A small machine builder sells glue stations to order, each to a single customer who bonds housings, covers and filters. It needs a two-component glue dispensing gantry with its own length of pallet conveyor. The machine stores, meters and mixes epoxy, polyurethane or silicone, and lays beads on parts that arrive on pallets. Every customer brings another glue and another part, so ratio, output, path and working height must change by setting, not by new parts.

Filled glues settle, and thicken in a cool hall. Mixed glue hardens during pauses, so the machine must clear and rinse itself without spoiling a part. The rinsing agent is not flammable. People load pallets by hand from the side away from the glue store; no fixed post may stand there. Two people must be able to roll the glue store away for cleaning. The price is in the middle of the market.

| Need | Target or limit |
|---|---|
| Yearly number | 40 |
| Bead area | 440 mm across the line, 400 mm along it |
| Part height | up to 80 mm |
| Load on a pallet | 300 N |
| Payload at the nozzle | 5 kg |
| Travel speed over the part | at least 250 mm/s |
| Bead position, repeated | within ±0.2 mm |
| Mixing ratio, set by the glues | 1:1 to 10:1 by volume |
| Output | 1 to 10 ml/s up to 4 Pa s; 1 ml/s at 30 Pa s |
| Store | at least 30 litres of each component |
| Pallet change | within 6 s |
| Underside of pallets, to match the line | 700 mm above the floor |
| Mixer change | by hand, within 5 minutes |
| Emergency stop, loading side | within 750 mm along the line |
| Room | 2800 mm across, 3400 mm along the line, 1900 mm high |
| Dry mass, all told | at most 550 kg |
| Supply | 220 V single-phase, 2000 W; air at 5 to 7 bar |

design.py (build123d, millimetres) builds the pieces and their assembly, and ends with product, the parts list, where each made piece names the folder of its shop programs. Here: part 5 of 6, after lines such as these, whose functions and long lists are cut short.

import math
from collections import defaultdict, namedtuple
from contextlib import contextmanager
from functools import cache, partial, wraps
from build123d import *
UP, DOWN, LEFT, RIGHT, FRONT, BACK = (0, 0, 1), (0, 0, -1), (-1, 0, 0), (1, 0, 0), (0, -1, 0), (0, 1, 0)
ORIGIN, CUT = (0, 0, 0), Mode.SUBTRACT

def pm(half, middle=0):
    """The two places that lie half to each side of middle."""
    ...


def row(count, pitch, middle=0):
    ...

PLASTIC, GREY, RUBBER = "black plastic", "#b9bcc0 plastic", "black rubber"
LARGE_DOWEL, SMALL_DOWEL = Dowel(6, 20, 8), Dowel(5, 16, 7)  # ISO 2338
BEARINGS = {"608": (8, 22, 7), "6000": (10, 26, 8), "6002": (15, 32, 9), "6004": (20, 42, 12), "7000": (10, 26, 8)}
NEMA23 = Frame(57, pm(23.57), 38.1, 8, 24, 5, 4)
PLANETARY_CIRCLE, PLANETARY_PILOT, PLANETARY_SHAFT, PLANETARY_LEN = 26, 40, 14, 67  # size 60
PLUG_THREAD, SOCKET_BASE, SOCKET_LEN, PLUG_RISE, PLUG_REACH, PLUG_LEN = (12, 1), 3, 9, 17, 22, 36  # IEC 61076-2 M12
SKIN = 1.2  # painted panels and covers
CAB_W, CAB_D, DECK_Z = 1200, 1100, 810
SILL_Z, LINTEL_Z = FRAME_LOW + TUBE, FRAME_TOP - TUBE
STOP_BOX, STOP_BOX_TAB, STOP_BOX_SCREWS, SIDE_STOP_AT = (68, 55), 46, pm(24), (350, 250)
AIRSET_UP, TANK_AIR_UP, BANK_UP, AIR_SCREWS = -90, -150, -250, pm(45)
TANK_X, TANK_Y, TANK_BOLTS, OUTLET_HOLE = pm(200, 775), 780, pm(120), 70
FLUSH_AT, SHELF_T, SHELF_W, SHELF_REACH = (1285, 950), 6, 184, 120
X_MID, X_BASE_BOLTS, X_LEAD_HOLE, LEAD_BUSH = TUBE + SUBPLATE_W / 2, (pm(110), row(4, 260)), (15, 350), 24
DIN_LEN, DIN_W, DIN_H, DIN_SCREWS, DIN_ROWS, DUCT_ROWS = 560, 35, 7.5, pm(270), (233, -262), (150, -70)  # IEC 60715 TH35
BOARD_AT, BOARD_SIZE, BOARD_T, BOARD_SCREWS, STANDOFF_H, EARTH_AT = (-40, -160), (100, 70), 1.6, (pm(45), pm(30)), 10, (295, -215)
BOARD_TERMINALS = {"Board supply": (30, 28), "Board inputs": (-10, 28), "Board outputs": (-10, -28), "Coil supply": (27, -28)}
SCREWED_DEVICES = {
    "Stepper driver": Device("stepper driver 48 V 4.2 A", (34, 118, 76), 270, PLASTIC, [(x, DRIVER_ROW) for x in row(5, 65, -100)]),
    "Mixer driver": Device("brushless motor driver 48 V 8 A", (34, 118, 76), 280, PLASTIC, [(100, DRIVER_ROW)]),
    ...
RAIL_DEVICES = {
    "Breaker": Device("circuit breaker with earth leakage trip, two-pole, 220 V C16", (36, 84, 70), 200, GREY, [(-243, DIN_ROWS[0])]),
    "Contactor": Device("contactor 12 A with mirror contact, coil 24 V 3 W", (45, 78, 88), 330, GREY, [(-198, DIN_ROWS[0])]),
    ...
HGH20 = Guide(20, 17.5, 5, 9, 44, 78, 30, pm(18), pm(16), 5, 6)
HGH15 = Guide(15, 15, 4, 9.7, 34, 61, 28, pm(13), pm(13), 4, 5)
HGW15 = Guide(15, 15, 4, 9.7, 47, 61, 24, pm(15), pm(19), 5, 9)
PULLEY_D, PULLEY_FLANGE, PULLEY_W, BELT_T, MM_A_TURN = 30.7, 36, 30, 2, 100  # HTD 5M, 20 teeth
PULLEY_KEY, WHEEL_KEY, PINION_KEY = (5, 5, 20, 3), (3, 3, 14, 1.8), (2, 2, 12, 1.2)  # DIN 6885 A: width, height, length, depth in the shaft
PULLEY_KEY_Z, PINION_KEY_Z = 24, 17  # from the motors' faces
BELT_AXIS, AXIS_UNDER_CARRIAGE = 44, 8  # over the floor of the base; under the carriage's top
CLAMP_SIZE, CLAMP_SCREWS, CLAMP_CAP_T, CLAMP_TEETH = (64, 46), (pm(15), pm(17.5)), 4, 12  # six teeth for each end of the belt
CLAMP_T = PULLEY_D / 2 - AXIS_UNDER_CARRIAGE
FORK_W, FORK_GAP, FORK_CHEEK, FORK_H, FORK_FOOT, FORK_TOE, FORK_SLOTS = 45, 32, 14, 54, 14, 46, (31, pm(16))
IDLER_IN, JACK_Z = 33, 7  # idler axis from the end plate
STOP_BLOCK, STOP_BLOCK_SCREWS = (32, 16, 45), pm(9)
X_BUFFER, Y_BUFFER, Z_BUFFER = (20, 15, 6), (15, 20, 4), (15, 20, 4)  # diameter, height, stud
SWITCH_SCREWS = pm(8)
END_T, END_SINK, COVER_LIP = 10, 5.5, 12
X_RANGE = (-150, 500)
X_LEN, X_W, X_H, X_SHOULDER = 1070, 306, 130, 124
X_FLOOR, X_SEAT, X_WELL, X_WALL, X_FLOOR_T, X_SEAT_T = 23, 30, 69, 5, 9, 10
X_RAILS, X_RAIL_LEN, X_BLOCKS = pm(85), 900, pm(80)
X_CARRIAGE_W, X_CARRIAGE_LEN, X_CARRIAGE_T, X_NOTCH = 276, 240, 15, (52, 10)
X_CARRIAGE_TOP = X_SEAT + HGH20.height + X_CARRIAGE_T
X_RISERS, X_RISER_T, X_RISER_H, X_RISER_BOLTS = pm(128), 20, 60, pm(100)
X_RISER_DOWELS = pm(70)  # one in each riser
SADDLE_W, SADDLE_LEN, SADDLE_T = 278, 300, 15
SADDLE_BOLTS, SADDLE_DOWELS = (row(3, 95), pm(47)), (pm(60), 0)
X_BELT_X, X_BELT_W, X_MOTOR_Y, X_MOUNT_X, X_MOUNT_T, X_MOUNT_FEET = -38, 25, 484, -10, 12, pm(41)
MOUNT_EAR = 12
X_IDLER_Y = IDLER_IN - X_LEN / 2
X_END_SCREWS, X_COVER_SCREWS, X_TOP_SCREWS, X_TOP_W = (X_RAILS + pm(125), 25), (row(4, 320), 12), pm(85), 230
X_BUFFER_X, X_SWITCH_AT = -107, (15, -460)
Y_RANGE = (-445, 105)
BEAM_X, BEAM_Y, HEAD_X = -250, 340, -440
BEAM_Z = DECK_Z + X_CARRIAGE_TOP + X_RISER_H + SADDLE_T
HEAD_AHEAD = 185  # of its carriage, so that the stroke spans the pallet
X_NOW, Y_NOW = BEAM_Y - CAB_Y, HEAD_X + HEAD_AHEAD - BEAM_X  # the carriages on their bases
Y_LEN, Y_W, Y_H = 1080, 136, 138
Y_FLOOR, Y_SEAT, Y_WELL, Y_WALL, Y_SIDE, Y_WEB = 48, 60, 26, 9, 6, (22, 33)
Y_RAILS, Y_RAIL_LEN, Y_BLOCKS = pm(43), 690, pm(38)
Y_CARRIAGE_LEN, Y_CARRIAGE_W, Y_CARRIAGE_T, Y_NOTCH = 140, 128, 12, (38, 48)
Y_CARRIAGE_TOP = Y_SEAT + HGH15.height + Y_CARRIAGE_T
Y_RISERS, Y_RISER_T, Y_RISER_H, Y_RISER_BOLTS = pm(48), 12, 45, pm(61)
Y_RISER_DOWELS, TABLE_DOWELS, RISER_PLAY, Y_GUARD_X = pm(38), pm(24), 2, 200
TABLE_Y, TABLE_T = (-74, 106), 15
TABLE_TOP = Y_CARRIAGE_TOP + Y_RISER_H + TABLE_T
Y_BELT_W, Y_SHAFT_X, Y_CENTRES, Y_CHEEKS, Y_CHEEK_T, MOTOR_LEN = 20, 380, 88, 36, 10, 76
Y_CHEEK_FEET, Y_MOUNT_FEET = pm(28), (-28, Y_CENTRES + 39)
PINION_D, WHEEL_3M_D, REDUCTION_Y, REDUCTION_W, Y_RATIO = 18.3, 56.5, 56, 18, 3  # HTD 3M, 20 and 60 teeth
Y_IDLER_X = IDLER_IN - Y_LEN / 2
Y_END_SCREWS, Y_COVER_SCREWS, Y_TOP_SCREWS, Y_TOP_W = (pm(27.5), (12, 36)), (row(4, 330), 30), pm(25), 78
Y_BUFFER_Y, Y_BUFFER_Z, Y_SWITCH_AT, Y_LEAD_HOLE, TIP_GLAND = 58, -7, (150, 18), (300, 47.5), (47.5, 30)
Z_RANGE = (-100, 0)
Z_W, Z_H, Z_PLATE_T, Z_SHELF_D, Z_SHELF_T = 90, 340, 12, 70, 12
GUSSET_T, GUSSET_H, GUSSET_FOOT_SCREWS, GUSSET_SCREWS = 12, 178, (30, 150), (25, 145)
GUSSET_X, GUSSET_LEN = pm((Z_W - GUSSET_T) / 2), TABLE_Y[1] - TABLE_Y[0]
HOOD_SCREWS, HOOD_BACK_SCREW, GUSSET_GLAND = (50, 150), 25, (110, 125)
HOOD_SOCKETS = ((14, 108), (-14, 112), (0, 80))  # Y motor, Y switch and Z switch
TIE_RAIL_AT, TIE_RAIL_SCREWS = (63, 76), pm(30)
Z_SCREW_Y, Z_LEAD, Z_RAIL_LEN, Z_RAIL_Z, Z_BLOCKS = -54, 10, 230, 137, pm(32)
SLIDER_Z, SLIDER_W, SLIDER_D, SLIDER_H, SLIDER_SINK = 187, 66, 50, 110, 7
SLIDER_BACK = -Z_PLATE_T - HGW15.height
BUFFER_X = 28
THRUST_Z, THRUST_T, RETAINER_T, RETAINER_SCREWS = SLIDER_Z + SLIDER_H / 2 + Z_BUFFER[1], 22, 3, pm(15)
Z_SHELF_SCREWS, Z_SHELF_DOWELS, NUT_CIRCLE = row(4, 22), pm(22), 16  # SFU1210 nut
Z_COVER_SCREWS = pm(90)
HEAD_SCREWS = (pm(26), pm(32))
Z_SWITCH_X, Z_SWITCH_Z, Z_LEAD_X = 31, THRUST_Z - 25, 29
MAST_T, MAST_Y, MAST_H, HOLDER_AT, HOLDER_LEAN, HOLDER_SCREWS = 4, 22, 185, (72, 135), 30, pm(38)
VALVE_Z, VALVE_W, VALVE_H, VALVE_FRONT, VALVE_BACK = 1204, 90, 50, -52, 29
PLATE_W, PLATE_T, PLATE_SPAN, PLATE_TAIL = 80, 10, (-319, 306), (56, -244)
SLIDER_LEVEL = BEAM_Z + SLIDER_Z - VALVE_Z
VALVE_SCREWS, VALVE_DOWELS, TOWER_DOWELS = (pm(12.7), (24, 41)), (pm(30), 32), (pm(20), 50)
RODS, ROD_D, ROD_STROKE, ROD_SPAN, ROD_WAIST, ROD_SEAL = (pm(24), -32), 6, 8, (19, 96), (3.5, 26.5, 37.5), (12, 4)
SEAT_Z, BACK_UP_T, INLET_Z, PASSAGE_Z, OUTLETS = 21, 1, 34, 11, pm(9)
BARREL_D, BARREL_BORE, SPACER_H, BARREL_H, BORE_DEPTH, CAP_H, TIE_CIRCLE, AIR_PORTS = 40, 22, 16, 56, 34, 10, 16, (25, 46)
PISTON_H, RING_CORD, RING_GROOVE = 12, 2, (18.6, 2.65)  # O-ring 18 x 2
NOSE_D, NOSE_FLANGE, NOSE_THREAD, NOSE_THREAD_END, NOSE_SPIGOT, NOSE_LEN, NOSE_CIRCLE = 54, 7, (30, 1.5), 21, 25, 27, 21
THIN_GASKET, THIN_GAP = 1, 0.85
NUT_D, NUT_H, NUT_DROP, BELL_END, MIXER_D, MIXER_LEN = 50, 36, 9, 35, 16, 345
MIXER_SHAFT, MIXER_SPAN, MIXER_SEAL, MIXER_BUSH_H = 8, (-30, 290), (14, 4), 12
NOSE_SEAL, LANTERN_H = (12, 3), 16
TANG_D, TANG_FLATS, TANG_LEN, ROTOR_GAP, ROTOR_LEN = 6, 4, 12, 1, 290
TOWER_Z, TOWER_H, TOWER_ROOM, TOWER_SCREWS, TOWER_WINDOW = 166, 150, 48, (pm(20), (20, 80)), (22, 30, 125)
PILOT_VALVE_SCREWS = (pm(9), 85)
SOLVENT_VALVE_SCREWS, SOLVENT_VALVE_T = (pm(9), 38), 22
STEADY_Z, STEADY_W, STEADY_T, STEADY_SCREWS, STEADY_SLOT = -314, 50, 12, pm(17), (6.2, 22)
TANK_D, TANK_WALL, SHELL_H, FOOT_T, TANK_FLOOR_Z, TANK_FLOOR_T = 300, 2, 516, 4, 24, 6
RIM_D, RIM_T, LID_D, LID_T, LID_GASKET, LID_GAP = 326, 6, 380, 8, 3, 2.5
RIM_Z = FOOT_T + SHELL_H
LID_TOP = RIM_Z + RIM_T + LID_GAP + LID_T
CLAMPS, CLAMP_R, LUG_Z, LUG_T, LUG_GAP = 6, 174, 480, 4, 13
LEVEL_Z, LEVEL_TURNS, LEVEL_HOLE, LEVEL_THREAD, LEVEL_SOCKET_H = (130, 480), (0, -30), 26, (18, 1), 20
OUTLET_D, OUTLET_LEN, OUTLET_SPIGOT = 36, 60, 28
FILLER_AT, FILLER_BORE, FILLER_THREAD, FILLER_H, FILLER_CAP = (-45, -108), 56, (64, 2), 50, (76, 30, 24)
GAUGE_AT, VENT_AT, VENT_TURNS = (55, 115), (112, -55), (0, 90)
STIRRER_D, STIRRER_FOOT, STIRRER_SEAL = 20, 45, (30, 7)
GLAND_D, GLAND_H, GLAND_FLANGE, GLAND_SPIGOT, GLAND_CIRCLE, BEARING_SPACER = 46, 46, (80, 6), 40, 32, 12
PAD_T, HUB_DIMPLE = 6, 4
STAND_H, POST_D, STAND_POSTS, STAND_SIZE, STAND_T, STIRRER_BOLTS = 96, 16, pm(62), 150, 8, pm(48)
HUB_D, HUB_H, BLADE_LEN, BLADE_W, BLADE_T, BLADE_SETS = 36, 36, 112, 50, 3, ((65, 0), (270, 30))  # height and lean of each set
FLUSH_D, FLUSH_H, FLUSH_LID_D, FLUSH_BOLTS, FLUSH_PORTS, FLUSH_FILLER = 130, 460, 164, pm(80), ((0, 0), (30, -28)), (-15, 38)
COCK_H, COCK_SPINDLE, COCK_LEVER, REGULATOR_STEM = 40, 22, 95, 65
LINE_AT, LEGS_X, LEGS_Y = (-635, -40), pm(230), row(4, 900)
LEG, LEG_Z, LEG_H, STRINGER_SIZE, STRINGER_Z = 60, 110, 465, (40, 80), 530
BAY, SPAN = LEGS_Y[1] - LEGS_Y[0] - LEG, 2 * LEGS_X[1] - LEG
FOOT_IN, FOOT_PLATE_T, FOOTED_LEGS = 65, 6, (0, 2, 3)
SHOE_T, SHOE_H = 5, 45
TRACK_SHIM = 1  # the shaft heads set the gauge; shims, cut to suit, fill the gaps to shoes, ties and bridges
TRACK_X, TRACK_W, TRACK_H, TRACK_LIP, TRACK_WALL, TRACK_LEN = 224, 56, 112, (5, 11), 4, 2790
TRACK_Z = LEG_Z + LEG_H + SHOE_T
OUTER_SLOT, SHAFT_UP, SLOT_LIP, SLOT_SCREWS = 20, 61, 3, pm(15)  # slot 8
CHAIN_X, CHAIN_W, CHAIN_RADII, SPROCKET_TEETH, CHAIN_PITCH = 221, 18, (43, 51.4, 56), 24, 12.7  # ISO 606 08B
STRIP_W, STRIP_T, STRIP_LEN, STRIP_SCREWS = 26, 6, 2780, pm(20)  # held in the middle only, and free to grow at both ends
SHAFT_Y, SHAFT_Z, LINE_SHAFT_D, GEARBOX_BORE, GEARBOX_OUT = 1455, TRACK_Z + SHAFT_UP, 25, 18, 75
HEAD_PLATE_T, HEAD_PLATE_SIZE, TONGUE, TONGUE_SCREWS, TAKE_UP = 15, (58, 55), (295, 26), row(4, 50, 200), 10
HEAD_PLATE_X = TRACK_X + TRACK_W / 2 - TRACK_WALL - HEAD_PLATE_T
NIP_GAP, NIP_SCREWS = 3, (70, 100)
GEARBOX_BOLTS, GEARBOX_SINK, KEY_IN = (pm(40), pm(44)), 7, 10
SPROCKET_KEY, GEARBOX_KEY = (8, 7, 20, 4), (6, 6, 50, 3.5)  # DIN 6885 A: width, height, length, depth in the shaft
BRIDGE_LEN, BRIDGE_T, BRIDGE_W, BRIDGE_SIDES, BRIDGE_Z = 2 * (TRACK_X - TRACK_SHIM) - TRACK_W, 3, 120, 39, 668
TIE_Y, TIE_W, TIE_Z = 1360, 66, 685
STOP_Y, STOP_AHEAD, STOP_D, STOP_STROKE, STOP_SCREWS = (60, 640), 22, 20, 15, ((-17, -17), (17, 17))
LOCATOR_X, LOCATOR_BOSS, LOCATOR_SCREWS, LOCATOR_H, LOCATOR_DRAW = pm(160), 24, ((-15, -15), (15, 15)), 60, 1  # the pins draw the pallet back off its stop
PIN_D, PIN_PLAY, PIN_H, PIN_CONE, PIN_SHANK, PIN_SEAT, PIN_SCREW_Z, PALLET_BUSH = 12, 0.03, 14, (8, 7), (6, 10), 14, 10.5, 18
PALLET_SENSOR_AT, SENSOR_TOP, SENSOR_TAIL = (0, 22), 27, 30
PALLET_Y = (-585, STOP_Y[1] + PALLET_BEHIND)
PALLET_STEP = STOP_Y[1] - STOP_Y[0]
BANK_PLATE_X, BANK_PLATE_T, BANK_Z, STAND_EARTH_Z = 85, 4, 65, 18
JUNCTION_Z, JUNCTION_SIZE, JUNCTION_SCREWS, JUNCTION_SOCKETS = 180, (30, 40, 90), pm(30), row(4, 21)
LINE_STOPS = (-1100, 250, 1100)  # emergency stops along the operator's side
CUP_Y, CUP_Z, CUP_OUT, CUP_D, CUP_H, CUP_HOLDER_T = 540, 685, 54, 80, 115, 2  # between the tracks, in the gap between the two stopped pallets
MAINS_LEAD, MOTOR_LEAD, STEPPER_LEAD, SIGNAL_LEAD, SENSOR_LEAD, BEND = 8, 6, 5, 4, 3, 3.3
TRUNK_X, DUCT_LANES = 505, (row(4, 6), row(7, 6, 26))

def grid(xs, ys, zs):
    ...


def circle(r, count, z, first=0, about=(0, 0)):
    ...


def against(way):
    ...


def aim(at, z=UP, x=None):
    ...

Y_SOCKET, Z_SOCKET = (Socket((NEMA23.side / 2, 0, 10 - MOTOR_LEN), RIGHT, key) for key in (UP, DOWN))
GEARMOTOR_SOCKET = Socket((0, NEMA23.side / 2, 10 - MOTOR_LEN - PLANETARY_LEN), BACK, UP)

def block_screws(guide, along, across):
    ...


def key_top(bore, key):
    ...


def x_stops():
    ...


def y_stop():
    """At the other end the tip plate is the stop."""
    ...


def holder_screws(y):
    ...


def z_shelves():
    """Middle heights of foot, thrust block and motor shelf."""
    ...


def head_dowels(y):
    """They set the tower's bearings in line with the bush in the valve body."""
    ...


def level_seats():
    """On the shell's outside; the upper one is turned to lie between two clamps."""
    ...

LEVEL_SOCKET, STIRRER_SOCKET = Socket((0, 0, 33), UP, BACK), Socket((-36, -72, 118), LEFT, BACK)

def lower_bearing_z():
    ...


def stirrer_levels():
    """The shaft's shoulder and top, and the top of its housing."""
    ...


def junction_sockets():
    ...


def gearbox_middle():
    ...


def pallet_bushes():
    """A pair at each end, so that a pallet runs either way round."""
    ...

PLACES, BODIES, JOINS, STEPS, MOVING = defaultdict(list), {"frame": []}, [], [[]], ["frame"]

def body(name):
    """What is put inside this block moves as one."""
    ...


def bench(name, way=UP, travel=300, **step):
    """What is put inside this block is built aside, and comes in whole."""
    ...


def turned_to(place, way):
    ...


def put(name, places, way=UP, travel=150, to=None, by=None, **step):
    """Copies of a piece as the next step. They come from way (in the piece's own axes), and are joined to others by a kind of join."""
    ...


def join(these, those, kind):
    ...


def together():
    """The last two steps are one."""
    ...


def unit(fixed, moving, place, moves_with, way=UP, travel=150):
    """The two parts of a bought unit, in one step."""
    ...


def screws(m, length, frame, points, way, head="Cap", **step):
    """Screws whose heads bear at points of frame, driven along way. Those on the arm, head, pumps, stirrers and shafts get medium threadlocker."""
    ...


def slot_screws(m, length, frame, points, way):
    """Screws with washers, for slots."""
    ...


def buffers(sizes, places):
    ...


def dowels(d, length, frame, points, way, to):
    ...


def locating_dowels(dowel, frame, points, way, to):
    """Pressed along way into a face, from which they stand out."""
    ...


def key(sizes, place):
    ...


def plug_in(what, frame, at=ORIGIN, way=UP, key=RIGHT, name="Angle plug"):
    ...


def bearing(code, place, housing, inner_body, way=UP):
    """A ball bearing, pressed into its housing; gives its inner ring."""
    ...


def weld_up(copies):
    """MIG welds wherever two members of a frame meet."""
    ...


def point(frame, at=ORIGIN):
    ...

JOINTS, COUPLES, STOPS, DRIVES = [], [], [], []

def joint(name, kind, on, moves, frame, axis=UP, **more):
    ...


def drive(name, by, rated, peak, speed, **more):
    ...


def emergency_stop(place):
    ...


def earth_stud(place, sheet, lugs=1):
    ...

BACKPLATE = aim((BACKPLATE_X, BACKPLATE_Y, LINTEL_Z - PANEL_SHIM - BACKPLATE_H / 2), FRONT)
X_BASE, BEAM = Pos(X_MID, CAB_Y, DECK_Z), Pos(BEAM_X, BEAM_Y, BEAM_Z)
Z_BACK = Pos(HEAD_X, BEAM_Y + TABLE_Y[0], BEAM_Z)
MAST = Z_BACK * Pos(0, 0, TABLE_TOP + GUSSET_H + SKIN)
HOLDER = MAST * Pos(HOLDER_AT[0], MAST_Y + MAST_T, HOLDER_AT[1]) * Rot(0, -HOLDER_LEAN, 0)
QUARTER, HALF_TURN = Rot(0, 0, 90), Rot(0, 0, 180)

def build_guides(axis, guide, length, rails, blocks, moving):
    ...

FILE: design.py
def build_idler(axis, foot):
    """foot: on the base under the idler's axis, +x toward the drive."""
    on, name, centre = MOVING[-1], f"{axis} idler", foot * aim((0, 0, BELT_AXIS), BACK)
    width = BEARINGS["608"][2]
    with bench(f"{name} fork"):
        fork = put("Idler fork", foot)
        with bench(name), body(name):
            pulley = put("Idler pulley", centre)
            rings = [ring for z in (-width, 0) for ring in bearing("608", centre * Pos(0, 0, z), pulley, on)]
            with body(on):
                put("Idler spacer", [centre * aim((0, 0, way[2] * width), way) for way in (UP, DOWN)])
        join(dowels(8, FORK_W, centre, (0, 0, -FORK_W / 2), UP, fork), rings, "press")
    slot_screws(5, 25, foot, grid(*FORK_SLOTS, FORK_FOOT), DOWN)
    joint(name, "hinge", on, name, centre)
    return pulley


def build_belt(axis, foot, carriage, moving):
    """The belt is laid round its pulleys, its ends meet in the clamp, and the jack screw draws it taut."""
    with body(moving):
        clamp = put("Belt clamp", carriage)
    belt = put(f"{axis} belt", foot * Pos(0, 0, BELT_AXIS), in_place="threaded")
    with body(moving):
        put("Clamp cap", carriage * Pos(0, 0, CLAMP_T + BELT_T))
        screws(4, 20, carriage, grid(*CLAMP_SCREWS, CLAMP_T + BELT_T + CLAMP_CAP_T), DOWN)
    screws(5, 35, foot, (END_SINK - END_T - IDLER_IN, 0, JACK_Z), RIGHT)
    return clamp, belt


def build_stop_blocks(places):
    blocks = put("Stop block", places)
    screws(6, 55, places, grid(STOP_BLOCK_SCREWS, 0, STOP_BLOCK[2]), DOWN)
    return blocks


def end_stops(name, travel, moving, fixed):
    STOPS.extend({"joint": name, "at": at, "between": pair} for at, *pair in zip(travel, moving, fixed))


def build_home_switch(place):
    put("Home switch", place)
    screws(3, 12, place, grid(SWITCH_SCREWS, 0, 6), DOWN)


def build_pulley(name, place, bore, sizes, key_z, screw, length, way=UP):
    """The key takes the torque; the set screw bears on it, and holds the pulley along the shaft."""
    key(sizes, place * Pos(bore / 2, 0, key_z))
    pulley = put(name, place, way)
    screws(screw, length, place, (key_top(bore, sizes) + length, 0, 0), LEFT, "Set", travel=40)
    return pulley


def build_x_axis():
    middle = X_NOW + sum(X_RANGE) / 2
    put("X base", X_BASE)
    screws(8, 16, X_BASE, grid(*X_BASE_BOLTS, X_WALL), DOWN)
    build_guides("X", HGH20, X_RAIL_LEN, [X_BASE * Pos(x, middle, X_SEAT) * QUARTER for x in X_RAILS], [X_NOW - middle + y for y in X_BLOCKS], "beam")
    foot = X_BASE * Pos(X_BELT_X, X_IDLER_Y, X_FLOOR) * QUARTER
    top = X_BASE * Pos(0, X_NOW, X_CARRIAGE_TOP)
    joint("X", "slide", "frame", "beam", top, BACK, range=X_RANGE)
    idler = build_idler("X", foot)
    face = X_BASE * aim((X_MOUNT_X, X_MOTOR_Y, X_FLOOR + BELT_AXIS), LEFT, FRONT)
    case, overhang = face * Rot(0, 0, -90), X_MOUNT_X - X_BELT_X
    with bench("X drive"):
        put("X motor mount", face)
        motor, rotor = unit("X motor", "X rotor", case, "X rotor", DOWN)
        screws(5, 16, face, circle(PLANETARY_CIRCLE, 4, X_MOUNT_T - 5.2, 45), DOWN)
        plug_in("X motor", case, *GEARMOTOR_SOCKET)
        with body("X rotor"):
            pulley = build_pulley("Drive pulley", case * Pos(0, 0, overhang), PLANETARY_SHAFT, PULLEY_KEY, PULLEY_KEY_Z - overhang, 4, 6)
    screws(6, 20, face, grid(X_MOUNT_FEET, MOUNT_EAR - BELT_AXIS, X_MOUNT_T / 2), FRONT)
    build_home_switch(X_BASE * Pos(*X_SWITCH_AT, X_FLOOR))
    with body("beam"):
        put("X carriage", top)
        screws(5, 20, top, grid(*block_screws(HGH20, X_BLOCKS, X_RAILS)[::-1], 0), DOWN)
        pads = buffers(X_BUFFER, [top * aim((X_BUFFER_X, way[1] * X_CARRIAGE_LEN / 2, -X_CARRIAGE_T / 2), way) for way in (FRONT, BACK)])
    end_stops("X", X_RANGE, pads, build_stop_blocks([X_BASE * Pos(X_BUFFER_X, y, X_SEAT) * QUARTER for y in x_stops()]))
    for name, frame in (("X front plate", X_BASE), ("X rear plate", X_BASE * HALF_TURN)):
        put(name, frame * Pos(0, -X_LEN / 2), FRONT)
        screws(5, 16, frame, grid(X_END_SCREWS[0], END_SINK - END_T - X_LEN / 2, X_END_SCREWS[1]), BACK)
    clamp, belt = build_belt("X", foot, top * Pos(X_BELT_X, 0) * QUARTER, "beam")
    build_covers("X", X_BASE * QUARTER, X_LEN, X_W, X_H, X_COVER_SCREWS, X_TOP_SCREWS)
    joint("X rotor", "hinge", "frame", "X rotor", face)
    COUPLES.append({"follows": "X rotor", "drive": "X", "ratio": 360 / MM_A_TURN, "between": pulley + clamp, "belt": belt[0]})
    COUPLES.append({"follows": "X idler", "drive": "X rotor", "between": idler + pulley, "belt": belt[0]})
    drive("X", motor + rotor, 240, 530, 300)  # 0.8 N m at 900 rpm, 1.8 at a stand, 5:1, on 100 mm a turn; the load has 10 times the rotor's inertia


def build_covers(axis, frame, length, width, height, side_screws, top_screws):
    sides = [frame * turn * Pos(0, -width / 2) for turn in (Pos(), HALF_TURN)]
    put(f"{axis} side cover", sides)
    screws(4, 8, sides, grid(side_screws[0], -SKIN, side_screws[1]), BACK, "Button")
    put(f"{axis} top cover", frame * Pos(0, 0, height + SKIN))
    screws(4, 8, frame, grid(pm((length + END_T) / 2), top_screws, height + SKIN), DOWN, "Button")


def build_y_drive():
    """Motor, reduction belt and countershaft; gives the motor's two parts and the drive pulley."""
    shaft = BEAM * aim((Y_SHAFT_X, 0, Y_FLOOR + BELT_AXIS), BACK, LEFT)
    rear, front = shaft * Pos(0, 0, Y_CHEEKS), shaft * Rot(0, 180, 0) * Pos(0, 0, Y_CHEEKS)
    face = rear * Pos(-Y_CENTRES, 0)
    with bench("Y drive"):
        rings = bearing("6000", rear, put("Y motor mount", rear), "Y shaft", DOWN)
        motor, rotor = unit("Y motor", "Y rotor", face, "Y rotor", DOWN)
        screws(4, 12, face, grid(NEMA23.holes, NEMA23.holes, -NEMA23.flange), UP)
        plug_in("Y motor", face, *Y_SOCKET)
        with body("Y rotor"):
            pinion = build_pulley("Motor pulley", face * Pos(0, 0, REDUCTION_Y - Y_CHEEKS), NEMA23.shaft, PINION_KEY, Y_CHEEKS + PINION_KEY_Z - REDUCTION_Y, 3, 3)
        with body("Y shaft"):
            countershaft = put("Countershaft", shaft, DOWN)
            pulley = build_pulley("Drive pulley", shaft, PLANETARY_SHAFT, PULLEY_KEY, 0, 4, 6, DOWN)
            wheel = build_pulley("Reduction pulley", shaft * Pos(0, 0, REDUCTION_Y), 10, WHEEL_KEY, 0, 4, 6)
        with bench("Y bearing cheek", FRONT):
            rings += bearing("6000", front, put("Y bearing cheek", front), "Y shaft", DOWN)
        join(rings, countershaft, "press")
        belt = put("Reduction belt", Pos(shaft.position) * Pos(0, REDUCTION_Y), in_place="wound")  # an endless belt, slipped on with its pulleys
    for frame, feet in ((rear, against(Y_MOUNT_FEET)), (front, Y_CHEEK_FEET)):
        screws(5, 20, frame, grid(feet, MOUNT_EAR - BELT_AXIS + Y_SEAT - Y_FLOOR, Y_CHEEK_T / 2), FRONT)
    joint("Y shaft", "hinge", "beam", "Y shaft", shaft)
    joint("Y rotor", "hinge", "beam", "Y rotor", face)
    COUPLES.append({"follows": "Y rotor", "drive": "Y shaft", "between": pinion + wheel, "belt": belt[0]})
    return motor + rotor, pulley

def build_y_axis():
    saddle, middle = Pos(X_MID, BEAM_Y, BEAM_Z - SADDLE_T), Y_NOW + sum(Y_RANGE) / 2
    foot, top = BEAM * Pos(Y_IDLER_X, 0, Y_FLOOR), BEAM * Pos(Y_NOW, 0, Y_CARRIAGE_TOP)
    joint("Y", "slide", "beam", "carriage", top, RIGHT, range=Y_RANGE)
    with body("beam"):
        for k, (x, turn) in enumerate(zip(X_RISERS, (HALF_TURN, Pos())), 1):
            place = saddle * Pos(x, 0, -X_RISER_H / 2) * turn
            with bench(f"dowelled X riser {k}"):
                riser = put("X riser", place)
                for z, way in zip(pm(X_RISER_H / 2), (UP, DOWN)):
                    locating_dowels(LARGE_DOWEL, place, (0, X_RISER_DOWELS[1], z), way, riser)
        with bench("beam on saddle"):
            locating_dowels(LARGE_DOWEL, saddle, grid(*SADDLE_DOWELS, SADDLE_T), DOWN, put("Saddle", saddle))
            put("Y beam", BEAM)
            screws(6, 20, saddle, grid(*SADDLE_BOLTS, 6.5), UP)
        screws(8, 90, saddle, grid(X_RISERS, X_RISER_BOLTS, SADDLE_T), DOWN)
        build_guides("Y", HGH15, Y_RAIL_LEN, [BEAM * Pos(middle, y, Y_SEAT) for y in Y_RAILS], [Y_NOW - middle + x for x in Y_BLOCKS], "carriage")
        idler = build_idler("Y", foot)
        motor, pulley = build_y_drive()
        build_home_switch(BEAM * Pos(*Y_SWITCH_AT, Y_FLOOR))  # looks up past the belt
        with body("carriage"):
            put("Y carriage", top)
            screws(4, 12, top, grid(*block_screws(HGH15, Y_BLOCKS, Y_RAILS), -4.2), DOWN)
            pads = buffers(Y_BUFFER, [top * aim((way[0] * Y_CARRIAGE_LEN / 2, Y_BUFFER_Y, Y_BUFFER_Z), way) for way in (LEFT, RIGHT)])
        end_stops("Y", Y_RANGE, pads, ["Y tip plate-1", *build_stop_blocks(BEAM * Pos(y_stop(), Y_BUFFER_Y, Y_SEAT))])
        for name, frame in (("Y tip plate", BEAM), ("Y root plate", BEAM * HALF_TURN)):
            put(name, frame * Pos(-Y_LEN / 2, 0), LEFT, 50)
            screws(5, 16, frame, grid(END_SINK - END_T - Y_LEN / 2, *Y_END_SCREWS), RIGHT)
        clamp, belt = build_belt("Y", foot, top, "carriage")
        put("Conduit elbow", BEAM * aim((-Y_LEN / 2 - END_T, *TIP_GLAND), LEFT, BACK))
        build_covers("Y", BEAM, Y_LEN, Y_W, Y_H, Y_COVER_SCREWS, Y_TOP_SCREWS)
    COUPLES.insert(-1, {"follows": "Y shaft", "drive": "Y", "ratio": 360 / MM_A_TURN, "between": pulley + clamp, "belt": belt[0]})
    COUPLES.append({"follows": "Y idler", "drive": "Y shaft", "between": idler + pulley, "belt": belt[0]})
    drive("Y", motor, 180, 320, 300)  # 1 N m at 540 rpm, 1.8 at a stand, 3:1, on 100 mm a turn


def build_z_module():
    axis = Z_BACK * Pos(0, Z_SCREW_Y)
    thrust, shelf = axis * Pos(0, 0, THRUST_Z), axis * Pos(0, 0, Z_H)
    plate = put("Z back plate", Z_BACK)
    build_guides("Z", HGW15, Z_RAIL_LEN, [Z_BACK * aim((0, -Z_PLATE_T, Z_RAIL_Z), FRONT, UP)], [SLIDER_Z - Z_RAIL_Z + z for z in Z_BLOCKS], "head")
    locating_dowels(SMALL_DOWEL, Z_BACK, grid(Z_SHELF_DOWELS, -Z_PLATE_T, z_shelves()), BACK, plate)
    build_home_switch(Z_BACK * aim((Z_SWITCH_X, -Z_PLATE_T, Z_SWITCH_Z), FRONT, UP))
    with bench("Z screw", FRONT):
        with body("head"):
            slider = put("Z slider", axis * Pos(0, 0, SLIDER_Z))
            nut_face = axis * Pos(0, 0, SLIDER_Z + SLIDER_H / 2)
            nut = put("Ball nut", nut_face, travel=300)
            with body("Z screw"):
                screw = put("Ball screw", axis)
            together()
            screws(4, 16, nut_face, circle(NUT_CIRCLE, 4, 10, 45), DOWN)
        with bench("Z thrust bearing"):
            block = put("Z thrust block", thrust)
            rings = [ring for k in (2, 1) for ring in bearing("7000", thrust * Pos(0, 0, THRUST_T - k * BEARINGS["7000"][2]), block, "Z screw")]
            put("Bearing retainer", thrust * Pos(0, 0, THRUST_T))
            screws(4, 10, thrust, grid(RETAINER_SCREWS, RETAINER_SCREWS, THRUST_T + RETAINER_T), DOWN)
            upper = buffers(Z_BUFFER, thrust * aim((BUFFER_X, 0, 0), DOWN))
        with body("Z screw"):
            for z in (THRUST_T, THRUST_T + 5):  # the second locks the first
                put("Thrust nut", thrust * Pos(0, 0, z))
        with bench("Z foot", DOWN):
            rings += bearing("608", axis * Pos(0, 0, Z_SHELF_T - BEARINGS["608"][2]), put("Z foot", axis), "Z screw")
            lower = buffers(Z_BUFFER, axis * Pos(BUFFER_X, 0, Z_SHELF_T))
    join(rings, screw, "press")
    with body("head"):
        along, across = block_screws(HGW15, Z_BLOCKS, (0,))
        screws(5, 50, Z_BACK * Pos(0, 0, SLIDER_Z), grid(across, SLIDER_BACK - SLIDER_D + SLIDER_SINK, along), BACK)
    put("Z motor shelf", shelf * Pos(0, 0, -Z_SHELF_T), FRONT)
    screws(4, 16, Z_BACK, grid(Z_SHELF_SCREWS, -4.5, z_shelves()), FRONT)
    with body("Z screw"):
        coupling = put("Shaft coupling", shelf * Pos(0, 0, -44), to=screw, by="clamp")
    motor, rotor = unit("Z motor", "Z rotor", shelf * aim(ORIGIN, DOWN), "Z screw", DOWN)
    join(coupling, rotor, "clamp")
    screws(4, 16, shelf, grid(NEMA23.holes, NEMA23.holes, NEMA23.flange), DOWN)
    plug_in("Z motor", shelf * aim(ORIGIN, DOWN), *Z_SOCKET)
    joint("Z", "slide", "carriage", "head", axis * Pos(0, 0, SLIDER_Z), range=Z_RANGE)
    joint("Z screw", "hinge", "carriage", "Z screw", thrust)
    COUPLES.append({"follows": "Z screw", "drive": "Z", "ratio": -360 / Z_LEAD, "between": screw + nut, "unit": True})
    end_stops("Z", Z_RANGE, 2 * slider, lower + upper)
    drive("Z", motor + rotor, 500, 1000, 100, brake=True)  # 0.9 N m at 600 rpm, 1.8 at a stand, on a lead of 10


def build_z_axis():
    table, gussets = Pos(HEAD_X, BEAM_Y, BEAM_Z + TABLE_TOP - TABLE_T), Z_BACK * Pos(0, 0, TABLE_TOP)
    with body("carriage"):
        front, rear = (table * Pos(HEAD_AHEAD, y, -Y_RISER_H / 2) for y in Y_RISERS)
        with bench("dowelled Y riser"):
            riser = put("Y riser", front)
            locating_dowels(SMALL_DOWEL, front, grid(Y_RISER_DOWELS, 0, -Y_RISER_H / 2), UP, riser)
            locating_dowels(SMALL_DOWEL, table, grid(TABLE_DOWELS, Y_RISERS[0], 0), DOWN, riser)
        put("Y riser", rear)
        screws(6, 55, [front, rear], grid(Y_RISER_BOLTS, 0, Y_RISER_H / 2), DOWN)
        with bench("Z bracket"):
            put("Y table", table)
            for name, x in zip(("Left gusset", "Right gusset"), GUSSET_X):
                put(name, gussets * Pos(x, 0))
            screws(5, 20, gussets, grid(GUSSET_X, GUSSET_FOOT_SCREWS, END_SINK - TABLE_T), UP)
            rail = gussets * Pos(Z_W / 2 - GUSSET_T, *TIE_RAIL_AT)
            put("Tie rail", rail)
            screws(4, 20, rail, grid(GUSSET_T, 0, TIE_RAIL_SCREWS), LEFT, "Button")
        screws(6, 30, table, grid(Y_RISER_BOLTS, Y_RISERS, TABLE_T), DOWN)
        put("Conduit socket", gussets * aim((-Z_W / 2, *GUSSET_GLAND), LEFT))
        with bench("wired hood"):
            put("Gusset hood", gussets)
            put("Panel socket", [MAST * Pos(*at) for at in HOOD_SOCKETS], travel=30)
            put("Socket nut", [MAST * aim((*at, -SKIN), DOWN) for at in HOOD_SOCKETS], travel=30)
        screws(4, 8, gussets, grid(GUSSET_X, GUSSET_LEN + SKIN, HOOD_BACK_SCREW), FRONT, "Button")
        screws(4, 8, MAST, grid(GUSSET_X, HOOD_SCREWS[1], 0), DOWN, "Button")
        for k, at in enumerate(HOOD_SOCKETS):
            plug_in(("hood", k), MAST * Pos(*at), name="Straight plug")
        put("Conduit mast", MAST)
        screws(4, 12, MAST, grid(GUSSET_X, HOOD_SCREWS[0], MAST_T), DOWN)
        put("Conduit holder", HOLDER, BACK)
        screws(5, 10, MAST, holder_screws(MAST_Y), BACK, "Button")
        with bench("Z module", FRONT):
            build_z_module()
        screws(5, 25, gussets, grid(GUSSET_X, -Z_PLATE_T, GUSSET_SCREWS), BACK)
        sides = [Z_BACK * Pos(0, 0, Z_H / 2) * turn * Pos(Z_W / 2, 0) for turn in (Pos(), Rot(0, 180, 0))]
        put("Z cover", sides, RIGHT)
        screws(4, 8, sides, grid(SKIN, -Z_PLATE_T / 2, Z_COVER_SCREWS), LEFT, "Button")


VALVE = Pos(HEAD_X, BEAM_Y + TABLE_Y[0] + SLIDER_BACK - SLIDER_D - PLATE_T - VALVE_BACK, VALVE_Z)
NOSE, TOWER = VALVE * Pos(0, 0, -THIN_GAP), VALVE * Pos(0, 0, TOWER_Z)
SOLVENT_VALVE = TOWER * Pos(VALVE_BACK, 0, SOLVENT_VALVE_SCREWS[1])


def build_air_cylinder(name, axis, valve_body):
    barrel_z = VALVE_H + SPACER_H
    cap_z, piston_z = barrel_z + BARREL_H, ROD_SPAN[1]
    chamber = axis * Pos(0, 0, SEAT_Z + BACK_UP_T + ROD_SEAL[1])
    put("Back-up ring", axis * Pos(0, 0, SEAT_Z))
    put("Rod seal", chamber * aim(ORIGIN, DOWN), DOWN, to=valve_body, by="press")
    put("Seal lantern", chamber)
    put("Rod seal", chamber * Pos(0, 0, LANTERN_H), to=valve_body, by="press")
    put("Cylinder spacer", axis * Pos(0, 0, VALVE_H))
    with bench(f"{name} barrel"):
        barrel = put("Cylinder barrel", axis * Pos(0, 0, barrel_z))
        put("Rod seal", axis * aim((0, 0, barrel_z + 2 + ROD_SEAL[1]), DOWN), to=barrel, by="press")
    with bench(name), body(name):
        put("Valve rod", axis)
        piston = put("Piston", axis * Pos(0, 0, piston_z))
        put("Piston ring", axis * Pos(0, 0, piston_z + 8))
    with bench(f"{name} cap"):
        put("Cylinder cap", axis * Pos(0, 0, cap_z))
        put("Piston ring", axis * Pos(0, 0, cap_z - 3.5), DOWN)
    screws(4, 90, axis, circle(TIE_CIRCLE, 4, cap_z + CAP_H, 45), DOWN)
    adjuster = screws(6, 35, axis, (0, 0, piston_z + PISTON_H + 35), DOWN, "Set")
    put("Adjuster nut", axis * Pos(0, 0, cap_z + CAP_H), travel=30)
    put("Air fitting", [axis * aim((BARREL_D / 2, 0, barrel_z + z), RIGHT) for z in AIR_PORTS])
    joint(name, "slide", "head", name, axis * Pos(0, 0, piston_z), range=(-ROD_STROKE, 0))
    STOPS.extend([{"joint": name, "at": -ROD_STROKE, "between": piston + barrel}, {"joint": name, "at": 0, "between": piston + adjuster}])
    drive(name, barrel + piston, 175, 245, 100)  # 5 and 7 bar under the piston


def build_head():
    rear, face = VALVE_BACK + PLATE_T, TOWER * aim((0, 0, TOWER_H), DOWN, BACK)
    with body("head"):
        with bench("dispensing head", FRONT):
            valve_body = put("Valve body", VALVE)
            for k in (2, 1):
                put("Mixer seal", VALVE * Pos(0, 0, VALVE_H - MIXER_BUSH_H - k * MIXER_SEAL[1]), to=valve_body, by="press")
            put("Mixer bush", VALVE * Pos(0, 0, VALVE_H - MIXER_BUSH_H), to=valve_body, by="press")
            for side, x, turn in zip("AB", RODS[0], (HALF_TURN, Pos())):
                build_air_cylinder(f"rod {side}", VALVE * Pos(x, RODS[1]) * turn, valve_body)
            put("Port plug", [VALVE * aim(p, FRONT) for p in grid(RODS[0], VALVE_FRONT, PASSAGE_Z)])
            for name, y, z in (("Flush valve", 0, PASSAGE_Z), ("Glue elbow", RODS[1], INLET_Z)):
                put(name, [VALVE * aim((way[0] * VALVE_W / 2, y, z), way, BACK) for way in (LEFT, RIGHT)])
            put("Nose gasket", VALVE, DOWN)
            put("Nose seal", NOSE * Pos(0, 0, -NOSE_LEN), DOWN, to=put("Valve nose", NOSE, DOWN), by="press")
            screws(4, 12, NOSE, circle(NOSE_CIRCLE, 4, 4 - NOSE_FLANGE, 45), UP)
            plate = put("Head plate", VALVE * Pos(0, VALVE_BACK), BACK)
            screws(5, 12, VALVE, grid(VALVE_SCREWS[0], rear - END_SINK, VALVE_SCREWS[1]), FRONT)
            with bench("mixer drive", travel=400):
                tower = put("Mixer tower", TOWER)
                rings = [ring for k in (2, 1) for ring in bearing("608", TOWER * Pos(0, 0, TOWER_H - TOWER_ROOM - k * BEARINGS["608"][2]), tower, "mixer")]
                with body("mixer"):
                    shaft = put("Mixer shaft", VALVE, DOWN, to=rings, by="press")
                    coupling = put("Shaft coupling", TOWER * Pos(0, 0, TOWER_WINDOW[2] - 15), to=shaft, by="clamp")
                motor, rotor = unit("Mixer motor", "Mixer motor rotor", face, "mixer", DOWN)
                join(coupling, rotor, "clamp")
                screws(4, 16, TOWER, grid(NEMA23.holes, NEMA23.holes, TOWER_H + NEMA23.flange), DOWN)
            dowels(SMALL_DOWEL.d, SMALL_DOWEL.length, VALVE, head_dowels(VALVE_BACK + SMALL_DOWEL.length - SMALL_DOWEL.out), FRONT, plate)
            screws(5, 12, TOWER, grid(TOWER_SCREWS[0], rear - END_SINK, TOWER_SCREWS[1]), FRONT)
            put("Pilot valve", TOWER * Pos(-VALVE_BACK, 0, PILOT_VALVE_SCREWS[1]), LEFT)
            screws(3, 25, TOWER, grid(-VALVE_BACK - 18, *PILOT_VALVE_SCREWS), RIGHT)
            put("Solvent valve", SOLVENT_VALVE, RIGHT)
            screws(3, 30, TOWER, grid(VALVE_BACK + SOLVENT_VALVE_T, *SOLVENT_VALVE_SCREWS), LEFT)
            plug_in("mixer", face, *Z_SOCKET)
        screws(5, 20, VALVE * Pos(0, 0, SLIDER_LEVEL), grid(HEAD_SCREWS[0], VALVE_BACK, HEAD_SCREWS[1]), BACK)
        with body("mixer"):
            put("Mixing rotor", VALVE * Pos(0, 0, MIXER_SPAN[0] - ROTOR_GAP), DOWN, 350)
        put("Mixing tube", NOSE, DOWN, 350)
        put("Mixer nut", NOSE * Pos(0, 0, -NUT_DROP), DOWN, 400)
        put("Mixer steady", VALVE * Pos(0, 0, STEADY_Z), DOWN)
        put("Thumb screw", [VALVE * aim(p, BACK) for p in grid(STEADY_SCREWS, rear, STEADY_Z + STEADY_T / 2)], travel=30)
    joint("mixer", "hinge", "head", "mixer", TOWER)
    drive("mixer", motor + rotor, 0.4, 0.9, 18000)


TANKS = [Pos(x, TANK_Y, DECK_Z) for x in TANK_X]
FLUSH = Pos(*FLUSH_AT, SILL_Z)
FLUSH_TOP = FLUSH * Pos(0, 0, FLUSH_H + 2 * RIM_T)


def build_lid(name, tank, vent_turn):
    top, housing_at, stand = (tank * Pos(0, 0, LID_TOP + z) for z in (0, THIN_GAP, STAND_H + STAND_T))
    lid = put("Tank lid", top)
    put("Filler neck", top * Pos(*FILLER_AT), to=lid, by="weld")
    put("Gland pad", top, to=lid, by="weld")
    put("Stand post", [top * Pos(p) for p in grid(STAND_POSTS, STAND_POSTS, 0)], to=lid, by="weld")
    put("Filler seal", top * Pos(*FILLER_AT, FILLER_H + THIN_GAP - THIN_GASKET))
    put("Filler cap", top * Pos(*FILLER_AT, FILLER_H + THIN_GAP - FILLER_CAP[2]))
    put("Gland gasket", top * Pos(0, 0, PAD_T))
    housing = put("Stirrer housing", housing_at)
    screws(5, 12, housing_at, circle(GLAND_CIRCLE, 4, PAD_T + GLAND_FLANGE[1]), DOWN)
    for place in (Pos(0, 0, -4), aim((0, 0, 2 * STIRRER_SEAL[1] - 4), DOWN)):
        put("Stirrer seal", housing_at * place, turned_to(place, UP), to=housing, by="press")
    with body(name):
        shaft = put("Stirrer shaft", tank, DOWN)  # its foot stands on the anvil while a sleeve presses each bearing in by both rings
    rings = bearing("6002", housing_at * Pos(0, 0, lower_bearing_z()), housing, name)
    put("Bearing spacer", housing_at * Pos(0, 0, lower_bearing_z() + BEARINGS["6002"][2]))
    rings += bearing("6002", housing_at * Pos(0, 0, GLAND_H - BEARINGS["6002"][2]), housing, name)
    join(shaft, rings, "press")
    with body(name):
        coupling = put("Stirrer coupling", tank * Pos(0, 0, stirrer_levels()[2]), to=shaft, by="clamp")
        for k, (z, lean) in enumerate(BLADE_SETS[::-1]):
            hub_at = tank * Pos(0, 0, z) * Rot(0, 0, 90 * k)
            with bench(f"{name} blades {k + 1}", DOWN, 400):
                put("Stirrer blade", [hub_at * turn * Pos(HUB_D / 2, 0) * Rot(lean, 0, 0) for turn in (Pos(), HALF_TURN)], RIGHT, to=put("Blade hub", hub_at), by="weld")
            screws(8, 12, hub_at, (0, STIRRER_D / 2 - HUB_DIMPLE + 12, 0), FRONT, "Set")
    put("Pressure gauge", top * Pos(*GAUGE_AT))
    put("Vent cock", top * Pos(*VENT_AT) * Rot(0, 0, vent_turn))
    put("Stand plate", stand * Pos(0, 0, -STAND_T))
    screws(8, 20, stand, grid(STAND_POSTS, STAND_POSTS, 0), DOWN)
    motor, output = unit("Stirrer motor", "Stirrer motor output", stand, name)
    join(coupling, output, "clamp")
    screws(6, 20, stand, grid(STIRRER_BOLTS, STIRRER_BOLTS, 12), DOWN)
    plug_in(name, stand, *STIRRER_SOCKET, "Stirrer plug")
    joint(name, "hinge", "frame", name, housing_at)
    drive(name, motor + output, 15, 22, 270)


def build_tanks():
    """Pipe threads and the level sensors go in with thread sealant."""
    for side, tank, vent_turn in zip("AB", TANKS, VENT_TURNS):
        clamps = [tank * Rot(0, 0, 360 * k / CLAMPS - 90) * Pos(CLAMP_R, 0, LUG_Z) for k in range(CLAMPS)]
        sockets = [tank * place for place in level_seats()]
        with bench(f"tank {side}"):  # TIG welded
            floor = put("Tank floor", tank * Pos(0, 0, TANK_FLOOR_Z))
            put("Outlet socket", tank * Pos(0, 0, TANK_FLOOR_Z), DOWN, to=floor, by="weld")
            shell = put("Tank shell", tank * Pos(0, 0, FOOT_T), to=floor, by="weld")
            put("Tank foot", tank, DOWN, to=shell, by="weld")
            rim = put("Tank rim", tank * Pos(0, 0, RIM_Z), to=shell, by="weld")
            put("Sensor socket", sockets, to=shell, by="weld")
            lugs = put("Clamp lug", [clamp * Pos(0, y) for clamp in clamps for y in pm((LUG_GAP + LUG_T) / 2)], RIGHT, to=shell, by="weld")
            join(lugs, rim, "weld")
            put("Swing bolt", clamps, RIGHT)
            put("Clamp rivet", [clamp * aim((0, LUG_GAP / 2 + LUG_T, 0), BACK) for clamp in clamps], travel=40)
            put("Floor heater", tank * Pos(0, 0, TANK_FLOOR_Z - 2), DOWN, to=floor, by="glue")
            for z, place in zip(LEVEL_Z, sockets):
                put("Level sensor", place * Pos(0, 0, LEVEL_SOCKET_H))
                plug_in((side, z), place * Pos(0, 0, LEVEL_SOCKET_H), *LEVEL_SOCKET)
        screws(6, 20, tank, grid(TANK_BOLTS, TANK_BOLTS, FOOT_T), DOWN)
        outlet = tank * Pos(0, 0, TANK_FLOOR_Z - OUTLET_LEN)
        put("Ball valve", outlet, DOWN, 50)
        put("Strainer", outlet * Pos(0, 0, -65), DOWN, 100)
        put("Hose tail", outlet * aim((0, 0, -150), DOWN), travel=50)
        put("Lid gasket", tank * Pos(0, 0, RIM_Z + RIM_T))
        with bench(f"lid {side}", travel=650):
            build_lid(f"stirrer {side}", tank, vent_turn)
        put("Ring nut", [clamp * Pos(0, 0, LID_TOP - LUG_Z) for clamp in clamps])


def build_flush_tank():
    with bench("flush tank", RIGHT):  # TIG welded
        shell = put("Flush shell", FLUSH * Pos(0, 0, RIM_T), to=put("Flush floor", FLUSH), by="weld")
        put("Flush lid", FLUSH_TOP, to=shell, by="weld")
        put("Dip tube", FLUSH_TOP * Pos(*FLUSH_PORTS[1]), travel=500)
        put("Flush plug", FLUSH_TOP * Pos(*FLUSH_FILLER))
        unit("Flush cock", "Flush cock lever", FLUSH_TOP * Pos(*FLUSH_PORTS[0]), "frame")
        put("Flush regulator", FLUSH_TOP * Pos(*FLUSH_PORTS[0], COCK_H))
    screws(6, 12, FLUSH, grid(0, FLUSH_BOLTS, RIM_T), DOWN)


LINE = Pos(*LINE_AT)
SIDES = (LINE, LINE * HALF_TURN)
BANK = LINE * Pos(BANK_PLATE_X, LEGS_Y[2], LEG_Z + LEG)
STAND_STUD = BANK * aim((0, 0, STAND_EARTH_Z), RIGHT, DOWN)
JUNCTION = BANK * Pos(0, 0, JUNCTION_Z)
CUP_HOLDER = LINE * Pos(TRACK_X - TRACK_W / 2, CUP_Y, CUP_Z) * HALF_TURN
STOP_BOXES = [LINE * aim((-TRACK_X - TRACK_W / 2, y, TRACK_Z + OUTER_SLOT + STOP_BOX_TAB), LEFT, FRONT) for y in LINE_STOPS]


def build_stand():
    low = LEG_Z + LEG / 2
    members = put("Stand rail", [LINE * Pos(p) for p in grid(LEGS_X, row(3, BAY + LEG), low)])
    members += put("Stand leg", [LINE * Pos(p) * HALF_TURN for p in grid(LEGS_X, LEGS_Y, LEG_Z + LEG_H / 2)])
    members += put("Stand cross rail", [LINE * Pos(0, y, low) for y in LEGS_Y])
    members += put("Stand stringer", [LINE * Pos(p) for p in grid(LEGS_X, row(3, BAY + LEG), STRINGER_Z)])
    members += put("Track shoe", [side * Pos(TRACK_X + TRACK_W / 2 + TRACK_SHIM, y, TRACK_Z) for side in SIDES for y in LEGS_Y])
    members += put("Valve plate", BANK)
    corners = [LINE * Pos(x, y, LEG_Z) * Rot(0, 0, math.degrees(math.atan2(-y / abs(y), -x / abs(x))) - 45) for x, y, _ in grid(LEGS_X, [LEGS_Y[k] for k in FOOTED_LEGS], 0)]
    weld_up(members + put("Foot plate", corners, DOWN))
    for k, corner in enumerate(corners, 1):
        with bench(f"foot {k}", DOWN):
            put("Levelling foot", corner * Pos(FOOT_IN, FOOT_IN, -LEG_Z))
            put("Foot nut", corner * aim((FOOT_IN, FOOT_IN, -FOOT_PLATE_T), DOWN), DOWN)


def build_shaft_head(name, end, driven):
    """A shaft with its sprockets, bearings and plates; gives the sprockets, the right one first, and the gearmotor."""
    centre = end * Pos(0, -SHAFT_Y, SHAFT_Z)
    axis, rings, sprockets, gearmotor = centre * aim(ORIGIN, LEFT, UP), [], [], []
    with bench(name, turned_to(end, FRONT), 400):
        with body(name):
            shaft = put("Drive shaft" if driven else "Tail shaft", axis)
        for way, turn in ((RIGHT, Pos()), (LEFT, Rot(0, 180, 0))):
            out, geared = centre * aim(ORIGIN, way, UP), driven and way == LEFT
            with body(name):
                key(SPROCKET_KEY, out * Pos(LINE_SHAFT_D / 2, 0, CHAIN_X - KEY_IN))
                sprockets += put("Sprocket", out * Pos(0, 0, CHAIN_X), travel=200)
                screws(6, 8, out, (LINE_SHAFT_D / 2 + SPROCKET_KEY[1] - SPROCKET_KEY[3] + 8, 0, CHAIN_X - KEY_IN - 3), LEFT, "Set")
            with bench(f"{name} plate {len(sprockets)}", turned_to(out, UP)):
                plate = put("Gearbox plate" if geared else "Shaft plate", centre * turn * Pos(HEAD_PLATE_X, 0))
                rings += bearing("6004", out * Pos(0, 0, HEAD_PLATE_X), plate, name, DOWN)
            if geared:
                with body(name):
                    key(GEARBOX_KEY, out * Pos(GEARBOX_BORE / 2, 0, gearbox_middle()))
                gearmotor = sum(unit("Conveyor motor", "Worm wheel", centre * Pos(-HEAD_PLATE_X - HEAD_PLATE_T, 0), name, LEFT), [])
                screws(6, 16, out, grid(*GEARBOX_BOLTS[::-1], HEAD_PLATE_X + GEARBOX_SINK), UP, travel=120)
            put("Nip guard", centre * turn * Pos(HEAD_PLATE_X, 0), BACK)
            screws(5, 25, centre * turn, grid(HEAD_PLATE_X - HEAD_PLATE_T, NIP_SCREWS, 0), RIGHT, "Button")
    join(rings, shaft, "press")
    for way in (LEFT, RIGHT):
        slot_screws(6, 16, centre, grid(-way[0] * (TRACK_X + TRACK_W / 2), TONGUE_SCREWS, 0), way)
    joint(name, "hinge", "frame", name, Pos(centre.position), RIGHT)
    return sprockets, gearmotor


def air_slide(name, place, cylinder, rod, travel, bore):
    joint(name, "slide", "frame", name, place, range=travel)
    STOPS.extend({"joint": name, "at": at, "between": rod + cylinder} for at in travel)
    drive(name, cylinder + rod, *(int(bar / 10 * math.pi * bore ** 2 / 4) for bar in (5, 7)), 100)


def build_stop(name, place):
    cylinder, rod = unit("Stop cylinder", "Stop rod", place, name, DOWN)
    screws(5, 12, place, [(*at, BRIDGE_T) for at in STOP_SCREWS], DOWN)
    air_slide(name, place, cylinder, rod, (-STOP_STROKE, 0), 32)


def build_locator(name, pin, place):
    with bench(name, DOWN):
        cylinder, rod = unit("Locator cylinder", "Locator rod", place, name)
        with body(name):
            put(pin, place * Pos(0, 0, PIN_SEAT))
            screws(3, 3, place, (PIN_SHANK[0] / 2 + 3, 0, PIN_SCREW_Z), LEFT, "Set", travel=40)
    screws(5, 12, place, [(*at, BRIDGE_T) for at in LOCATOR_SCREWS], DOWN)
    air_slide(name, place, cylinder, rod, (0, STOP_STROKE), 20)

def build_conveyor():
    build_stand()
    bridges, flank = [y + STOP_AHEAD for y in STOP_Y], TRACK_X + TRACK_W / 2
    crossings = [*pm(TIE_Y), *bridges]
    for side, sense, outer, inner in zip(SIDES, (1, -1), (LEGS_Y, LEGS_Y + LINE_STOPS), ([*crossings, CUP_Y], crossings)):
        with bench(f"track {'right' if sense > 0 else 'left'}", travel=100):
            put("Track", side * Pos(TRACK_X, 0, TRACK_Z))
            put("Wear strip", side * Pos(CHAIN_X, 0, SHAFT_Z + CHAIN_RADII[0]))
            for way, z, places in ((RIGHT, OUTER_SLOT, outer), (LEFT, SHAFT_UP, inner)):
                for y in sorted(sense * y for y in places):
                    put("Slot nut", side * aim((TRACK_X + way[0] * (TRACK_W / 2 - SLOT_LIP), y, TRACK_Z + z), way), RIGHT, TRACK_LEN / 2 - y + 50)
            screws(4, 8, side, grid(CHAIN_X, STRIP_SCREWS, SHAFT_Z + CHAIN_RADII[0] - 3), DOWN, "Button")
        put("Track shim", [side * Pos(flank, y, TRACK_Z + OUTER_SLOT) for y in LEGS_Y])
        screws(6, 16, [side * Pos(0, y) for y in LEGS_Y], grid(flank + TRACK_SHIM + SHOE_T, SLOT_SCREWS, TRACK_Z + OUTER_SLOT), LEFT)
    put("Cross tie", [LINE * Pos(0, y, TIE_Z) for y in pm(TIE_Y)])
    put("Stop bridge", [LINE * Pos(0, y, BRIDGE_Z) for y in bridges])
    put("Track shim", [LINE * Pos(0, y, SHAFT_Z) * turn * Pos(BRIDGE_LEN / 2, 0) for y in crossings for turn in (Pos(), HALF_TURN)])
    for way in (LEFT, RIGHT):
        screws(6, 12, [LINE * Pos(0, y) for y in crossings], grid(way[0] * (BRIDGE_LEN / 2 - BRIDGE_T), SLOT_SCREWS, SHAFT_Z), way, path=[[-25 * way[0], 0, 0], [0, 0, -40]])
    for name, y in zip(("work stop", "queue stop"), STOP_Y):
        build_stop(name, LINE * Pos(0, y, BRIDGE_Z - BRIDGE_T))
    for name, pin, x in zip(("locator", "second locator"), ("Round pin", "Diamond pin"), LOCATOR_X):
        build_locator(name, pin, LINE * Pos(x, STOP_Y[0], BRIDGE_Z - BRIDGE_T))
    sensors = [LINE * Pos(PALLET_SENSOR_AT[0], y + PALLET_SENSOR_AT[1], BRIDGE_Z) for y in bridges]
    put("Pallet sensor", sensors)
    put("Sensor nut", sensors)
    for k, sensor in enumerate(sensors):
        plug_in(("pallet", k), sensor, (0, 0, SOCKET_BASE + SOCKET_LEN - SENSOR_TAIL), DOWN, name="Straight plug")
    for place in STOP_BOXES:
        emergency_stop(place)
    screws(6, 16, STOP_BOXES, grid(SLOT_SCREWS, -STOP_BOX_TAB, 6), DOWN)
    holder = put("Cup holder", CUP_HOLDER)
    screws(6, 10, CUP_HOLDER, grid(CUP_HOLDER_T, SLOT_SCREWS, SHAFT_Z - CUP_Z), LEFT, path=[[-25, 0, 0], [0, 0, -40]])
    put("Purge cup", CUP_HOLDER * Pos(CUP_OUT, 0), to=holder, by="rests")
    earth_stud(STAND_STUD, BANK_PLATE_T)
    put("Solenoid bank", BANK * aim((0, 0, BANK_Z), RIGHT), BACK)
    screws(4, 12, BANK, grid(-BANK_PLATE_T, AIR_SCREWS, BANK_Z), RIGHT)
    put("Junction box", JUNCTION, RIGHT, 50)
    screws(4, 12, JUNCTION, grid(-BANK_PLATE_T, 0, JUNCTION_SCREWS), RIGHT)
    for k, each in enumerate(junction_sockets()):
        plug_in(("line", k), JUNCTION, *each, "Straight plug")
    driving, gearmotor = build_shaft_head("conveyor", SIDES[0], driven=True)
    idle, _ = build_shaft_head("tail shaft", SIDES[1], driven=False)
    chains = put("Chain", [LINE * Pos(x, -SHAFT_Y, SHAFT_Z) * QUARTER for x in (CHAIN_X, -CHAIN_X)], in_place="threaded")
    COUPLES.append({"follows": "tail shaft", "drive": "conveyor", "between": [idle[1], driving[0]], "belt": chains[0]})
    drive("conveyor", gearmotor, 35, 48, 170)  # 180 W at 1400 rpm, 50:1; 145 mm/s
    way_clear = {"queue stop": -STOP_STROKE, "work stop": -STOP_STROKE, "leaving pallet": PALLET_STEP}
    for name, y, travel, more in zip(("leaving pallet", "waiting pallet"), PALLET_Y, (PALLET_STEP, PALLET_Y[1] - PALLET_Y[0]), ({}, {"after": way_clear})):
        place = LINE * Pos(0, y, SHAFT_Z + CHAIN_RADII[2])
        with bench(name, travel=60), body(name):
            put("Pallet bush", [place * Pos(p) for p in pallet_bushes()], DOWN, 30, put("Pallet", place), "press")
        # The chains carry a pallet by friction, and slip under it at a stop
        joint(name, "slide", "frame", name, place, FRONT, range=(0, travel), lifts_off=True, **more)


# ---------------------------------------------------------------- leads and hoses

CABLES, TAKEN = [], defaultdict(int)


def cable(d, *route, finish=RUBBER):
    """The route gives corners, which are rounded, and places whose z axis it follows in a free curve; a name says which body carries what comes after it."""
    on, marks, through = "frame", [], []
    for item in route:
        if isinstance(item, str):
            on = item
        else:
            marks.append((on, item, item.position if isinstance(item, Location) else Vector(*item)))
    for k, (on, mark, here) in enumerate(marks):
        legs = [b[2] - a[2] for a, b in zip(marks, marks[1:])][max(k - 1, 0):k + 1]
        if isinstance(mark, Location):
            stations = [(here, Vector(*turned_to(mark, UP)))]
        elif len(legs) == 1 or legs[0].get_angle(legs[1]) < 1:
            stations = [(here, legs[0])]
        else:
            reach = BEND * d * math.tan(math.radians(legs[0].get_angle(legs[1]) / 2))
            stations = [(here + leg.normalized() * side * reach, leg) for side, leg in zip((-1, 1), legs)]
        through += [[on, [round(v, 1) for v in at], [round(v, 3) + 0 for v in way.normalized()]] for at, way in stations]
    CABLES.append({"d": d, "finish": finish, "through": through})


def next_free(what):
    TAKEN[what] += 1
    return TAKEN[what] - 1


def device_at(name):
    """Middle and width of a device on the backplate, and height and depth of its terminals."""
    name, number = name if isinstance(name, tuple) else (name, 0)
    if name in BOARD_TERMINALS:
        return [a + b for a, b in zip(BOARD_AT, BOARD_TERMINALS[name])], 14 if name == "Board supply" else 35, 0, STANDOFF_H + 10
    device = SCREWED_DEVICES.get(name) or RAIL_DEVICES[name]
    width, height, depth = device.size
    return device.places[number], width, *((height / 5, depth) if name in SCREWED_DEVICES else (0.4 * height, depth - 16))


def ducts_of(name):
    y = device_at(name)[0][1]
    return {duct for duct in DUCT_ROWS if abs(duct - y) == min(abs(other - y) for other in DUCT_ROWS)}


def duct_lane(duct):
    lanes = grid(0, *DUCT_LANES)
    return lanes[next_free(duct) % len(lanes)][1:]


def terminal(d, name, duct, lane):
    """From a free terminal of a device into its lane of the duct."""
    (x, y), width, rise, depth = device_at(name)
    ways = row(min(width, 80) // 7 - 1, 5, x)
    x, y, over = ways[next_free((name, duct)) % len(ways)], y + math.copysign(rise, duct - y), max(depth + BEND * d, lane[1] + 2 * BEND * d, 60) + 2
    return [point(BACKPLATE, p) for p in ((x, y, depth), (x, y, over), (x, duct + lane[0], over), (x, duct + lane[0], lane[1]))]


def wire(d, source, *loads):
    """Links on the backplate; they change ducts at the right."""
    for load in loads:
        ducts = [max(ducts_of(source) & ducts_of(load) or ducts_of(name)) for name in (source, load)]
        lane = duct_lane(ducts[0])
        out, back = (terminal(d, name, duct, lane) for name, duct in zip((source, load), ducts))
        if ducts[0] != ducts[1]:
            out += [point(BACKPLATE, (EARTH_AT[0], duct + lane[0], lane[1])) for duct in ducts]
        elif math.dist(out[-1], back[-1]) < 2 * BEND * d + 2:
            front = min(out[1][1], back[1][1])
            out, back = ([end[0], (end[0][0], front, end[0][2])] for end in (out, back))
        cable(d, *out, *back[::-1])


def lead(d, source, first, *route, **more):
    """From a device, out of the duct's left end and along the trunk, to the first point of its route."""
    duct = min(ducts_of(source))
    lane = duct_lane(duct)
    corners = terminal(d, source, duct, lane)
    x, (_, y, z) = TRUNK_X - lane[1], corners[-1]
    for corner in ((x, y, z), (x, first[1], z), (first[0], first[1], z)):
        if min(math.dist(corner, other) for other in (corners[-1], first)) > 2 * BEND * d + 2:
            corners.append(corner)
    cable(d, *corners, first, *route, **more)
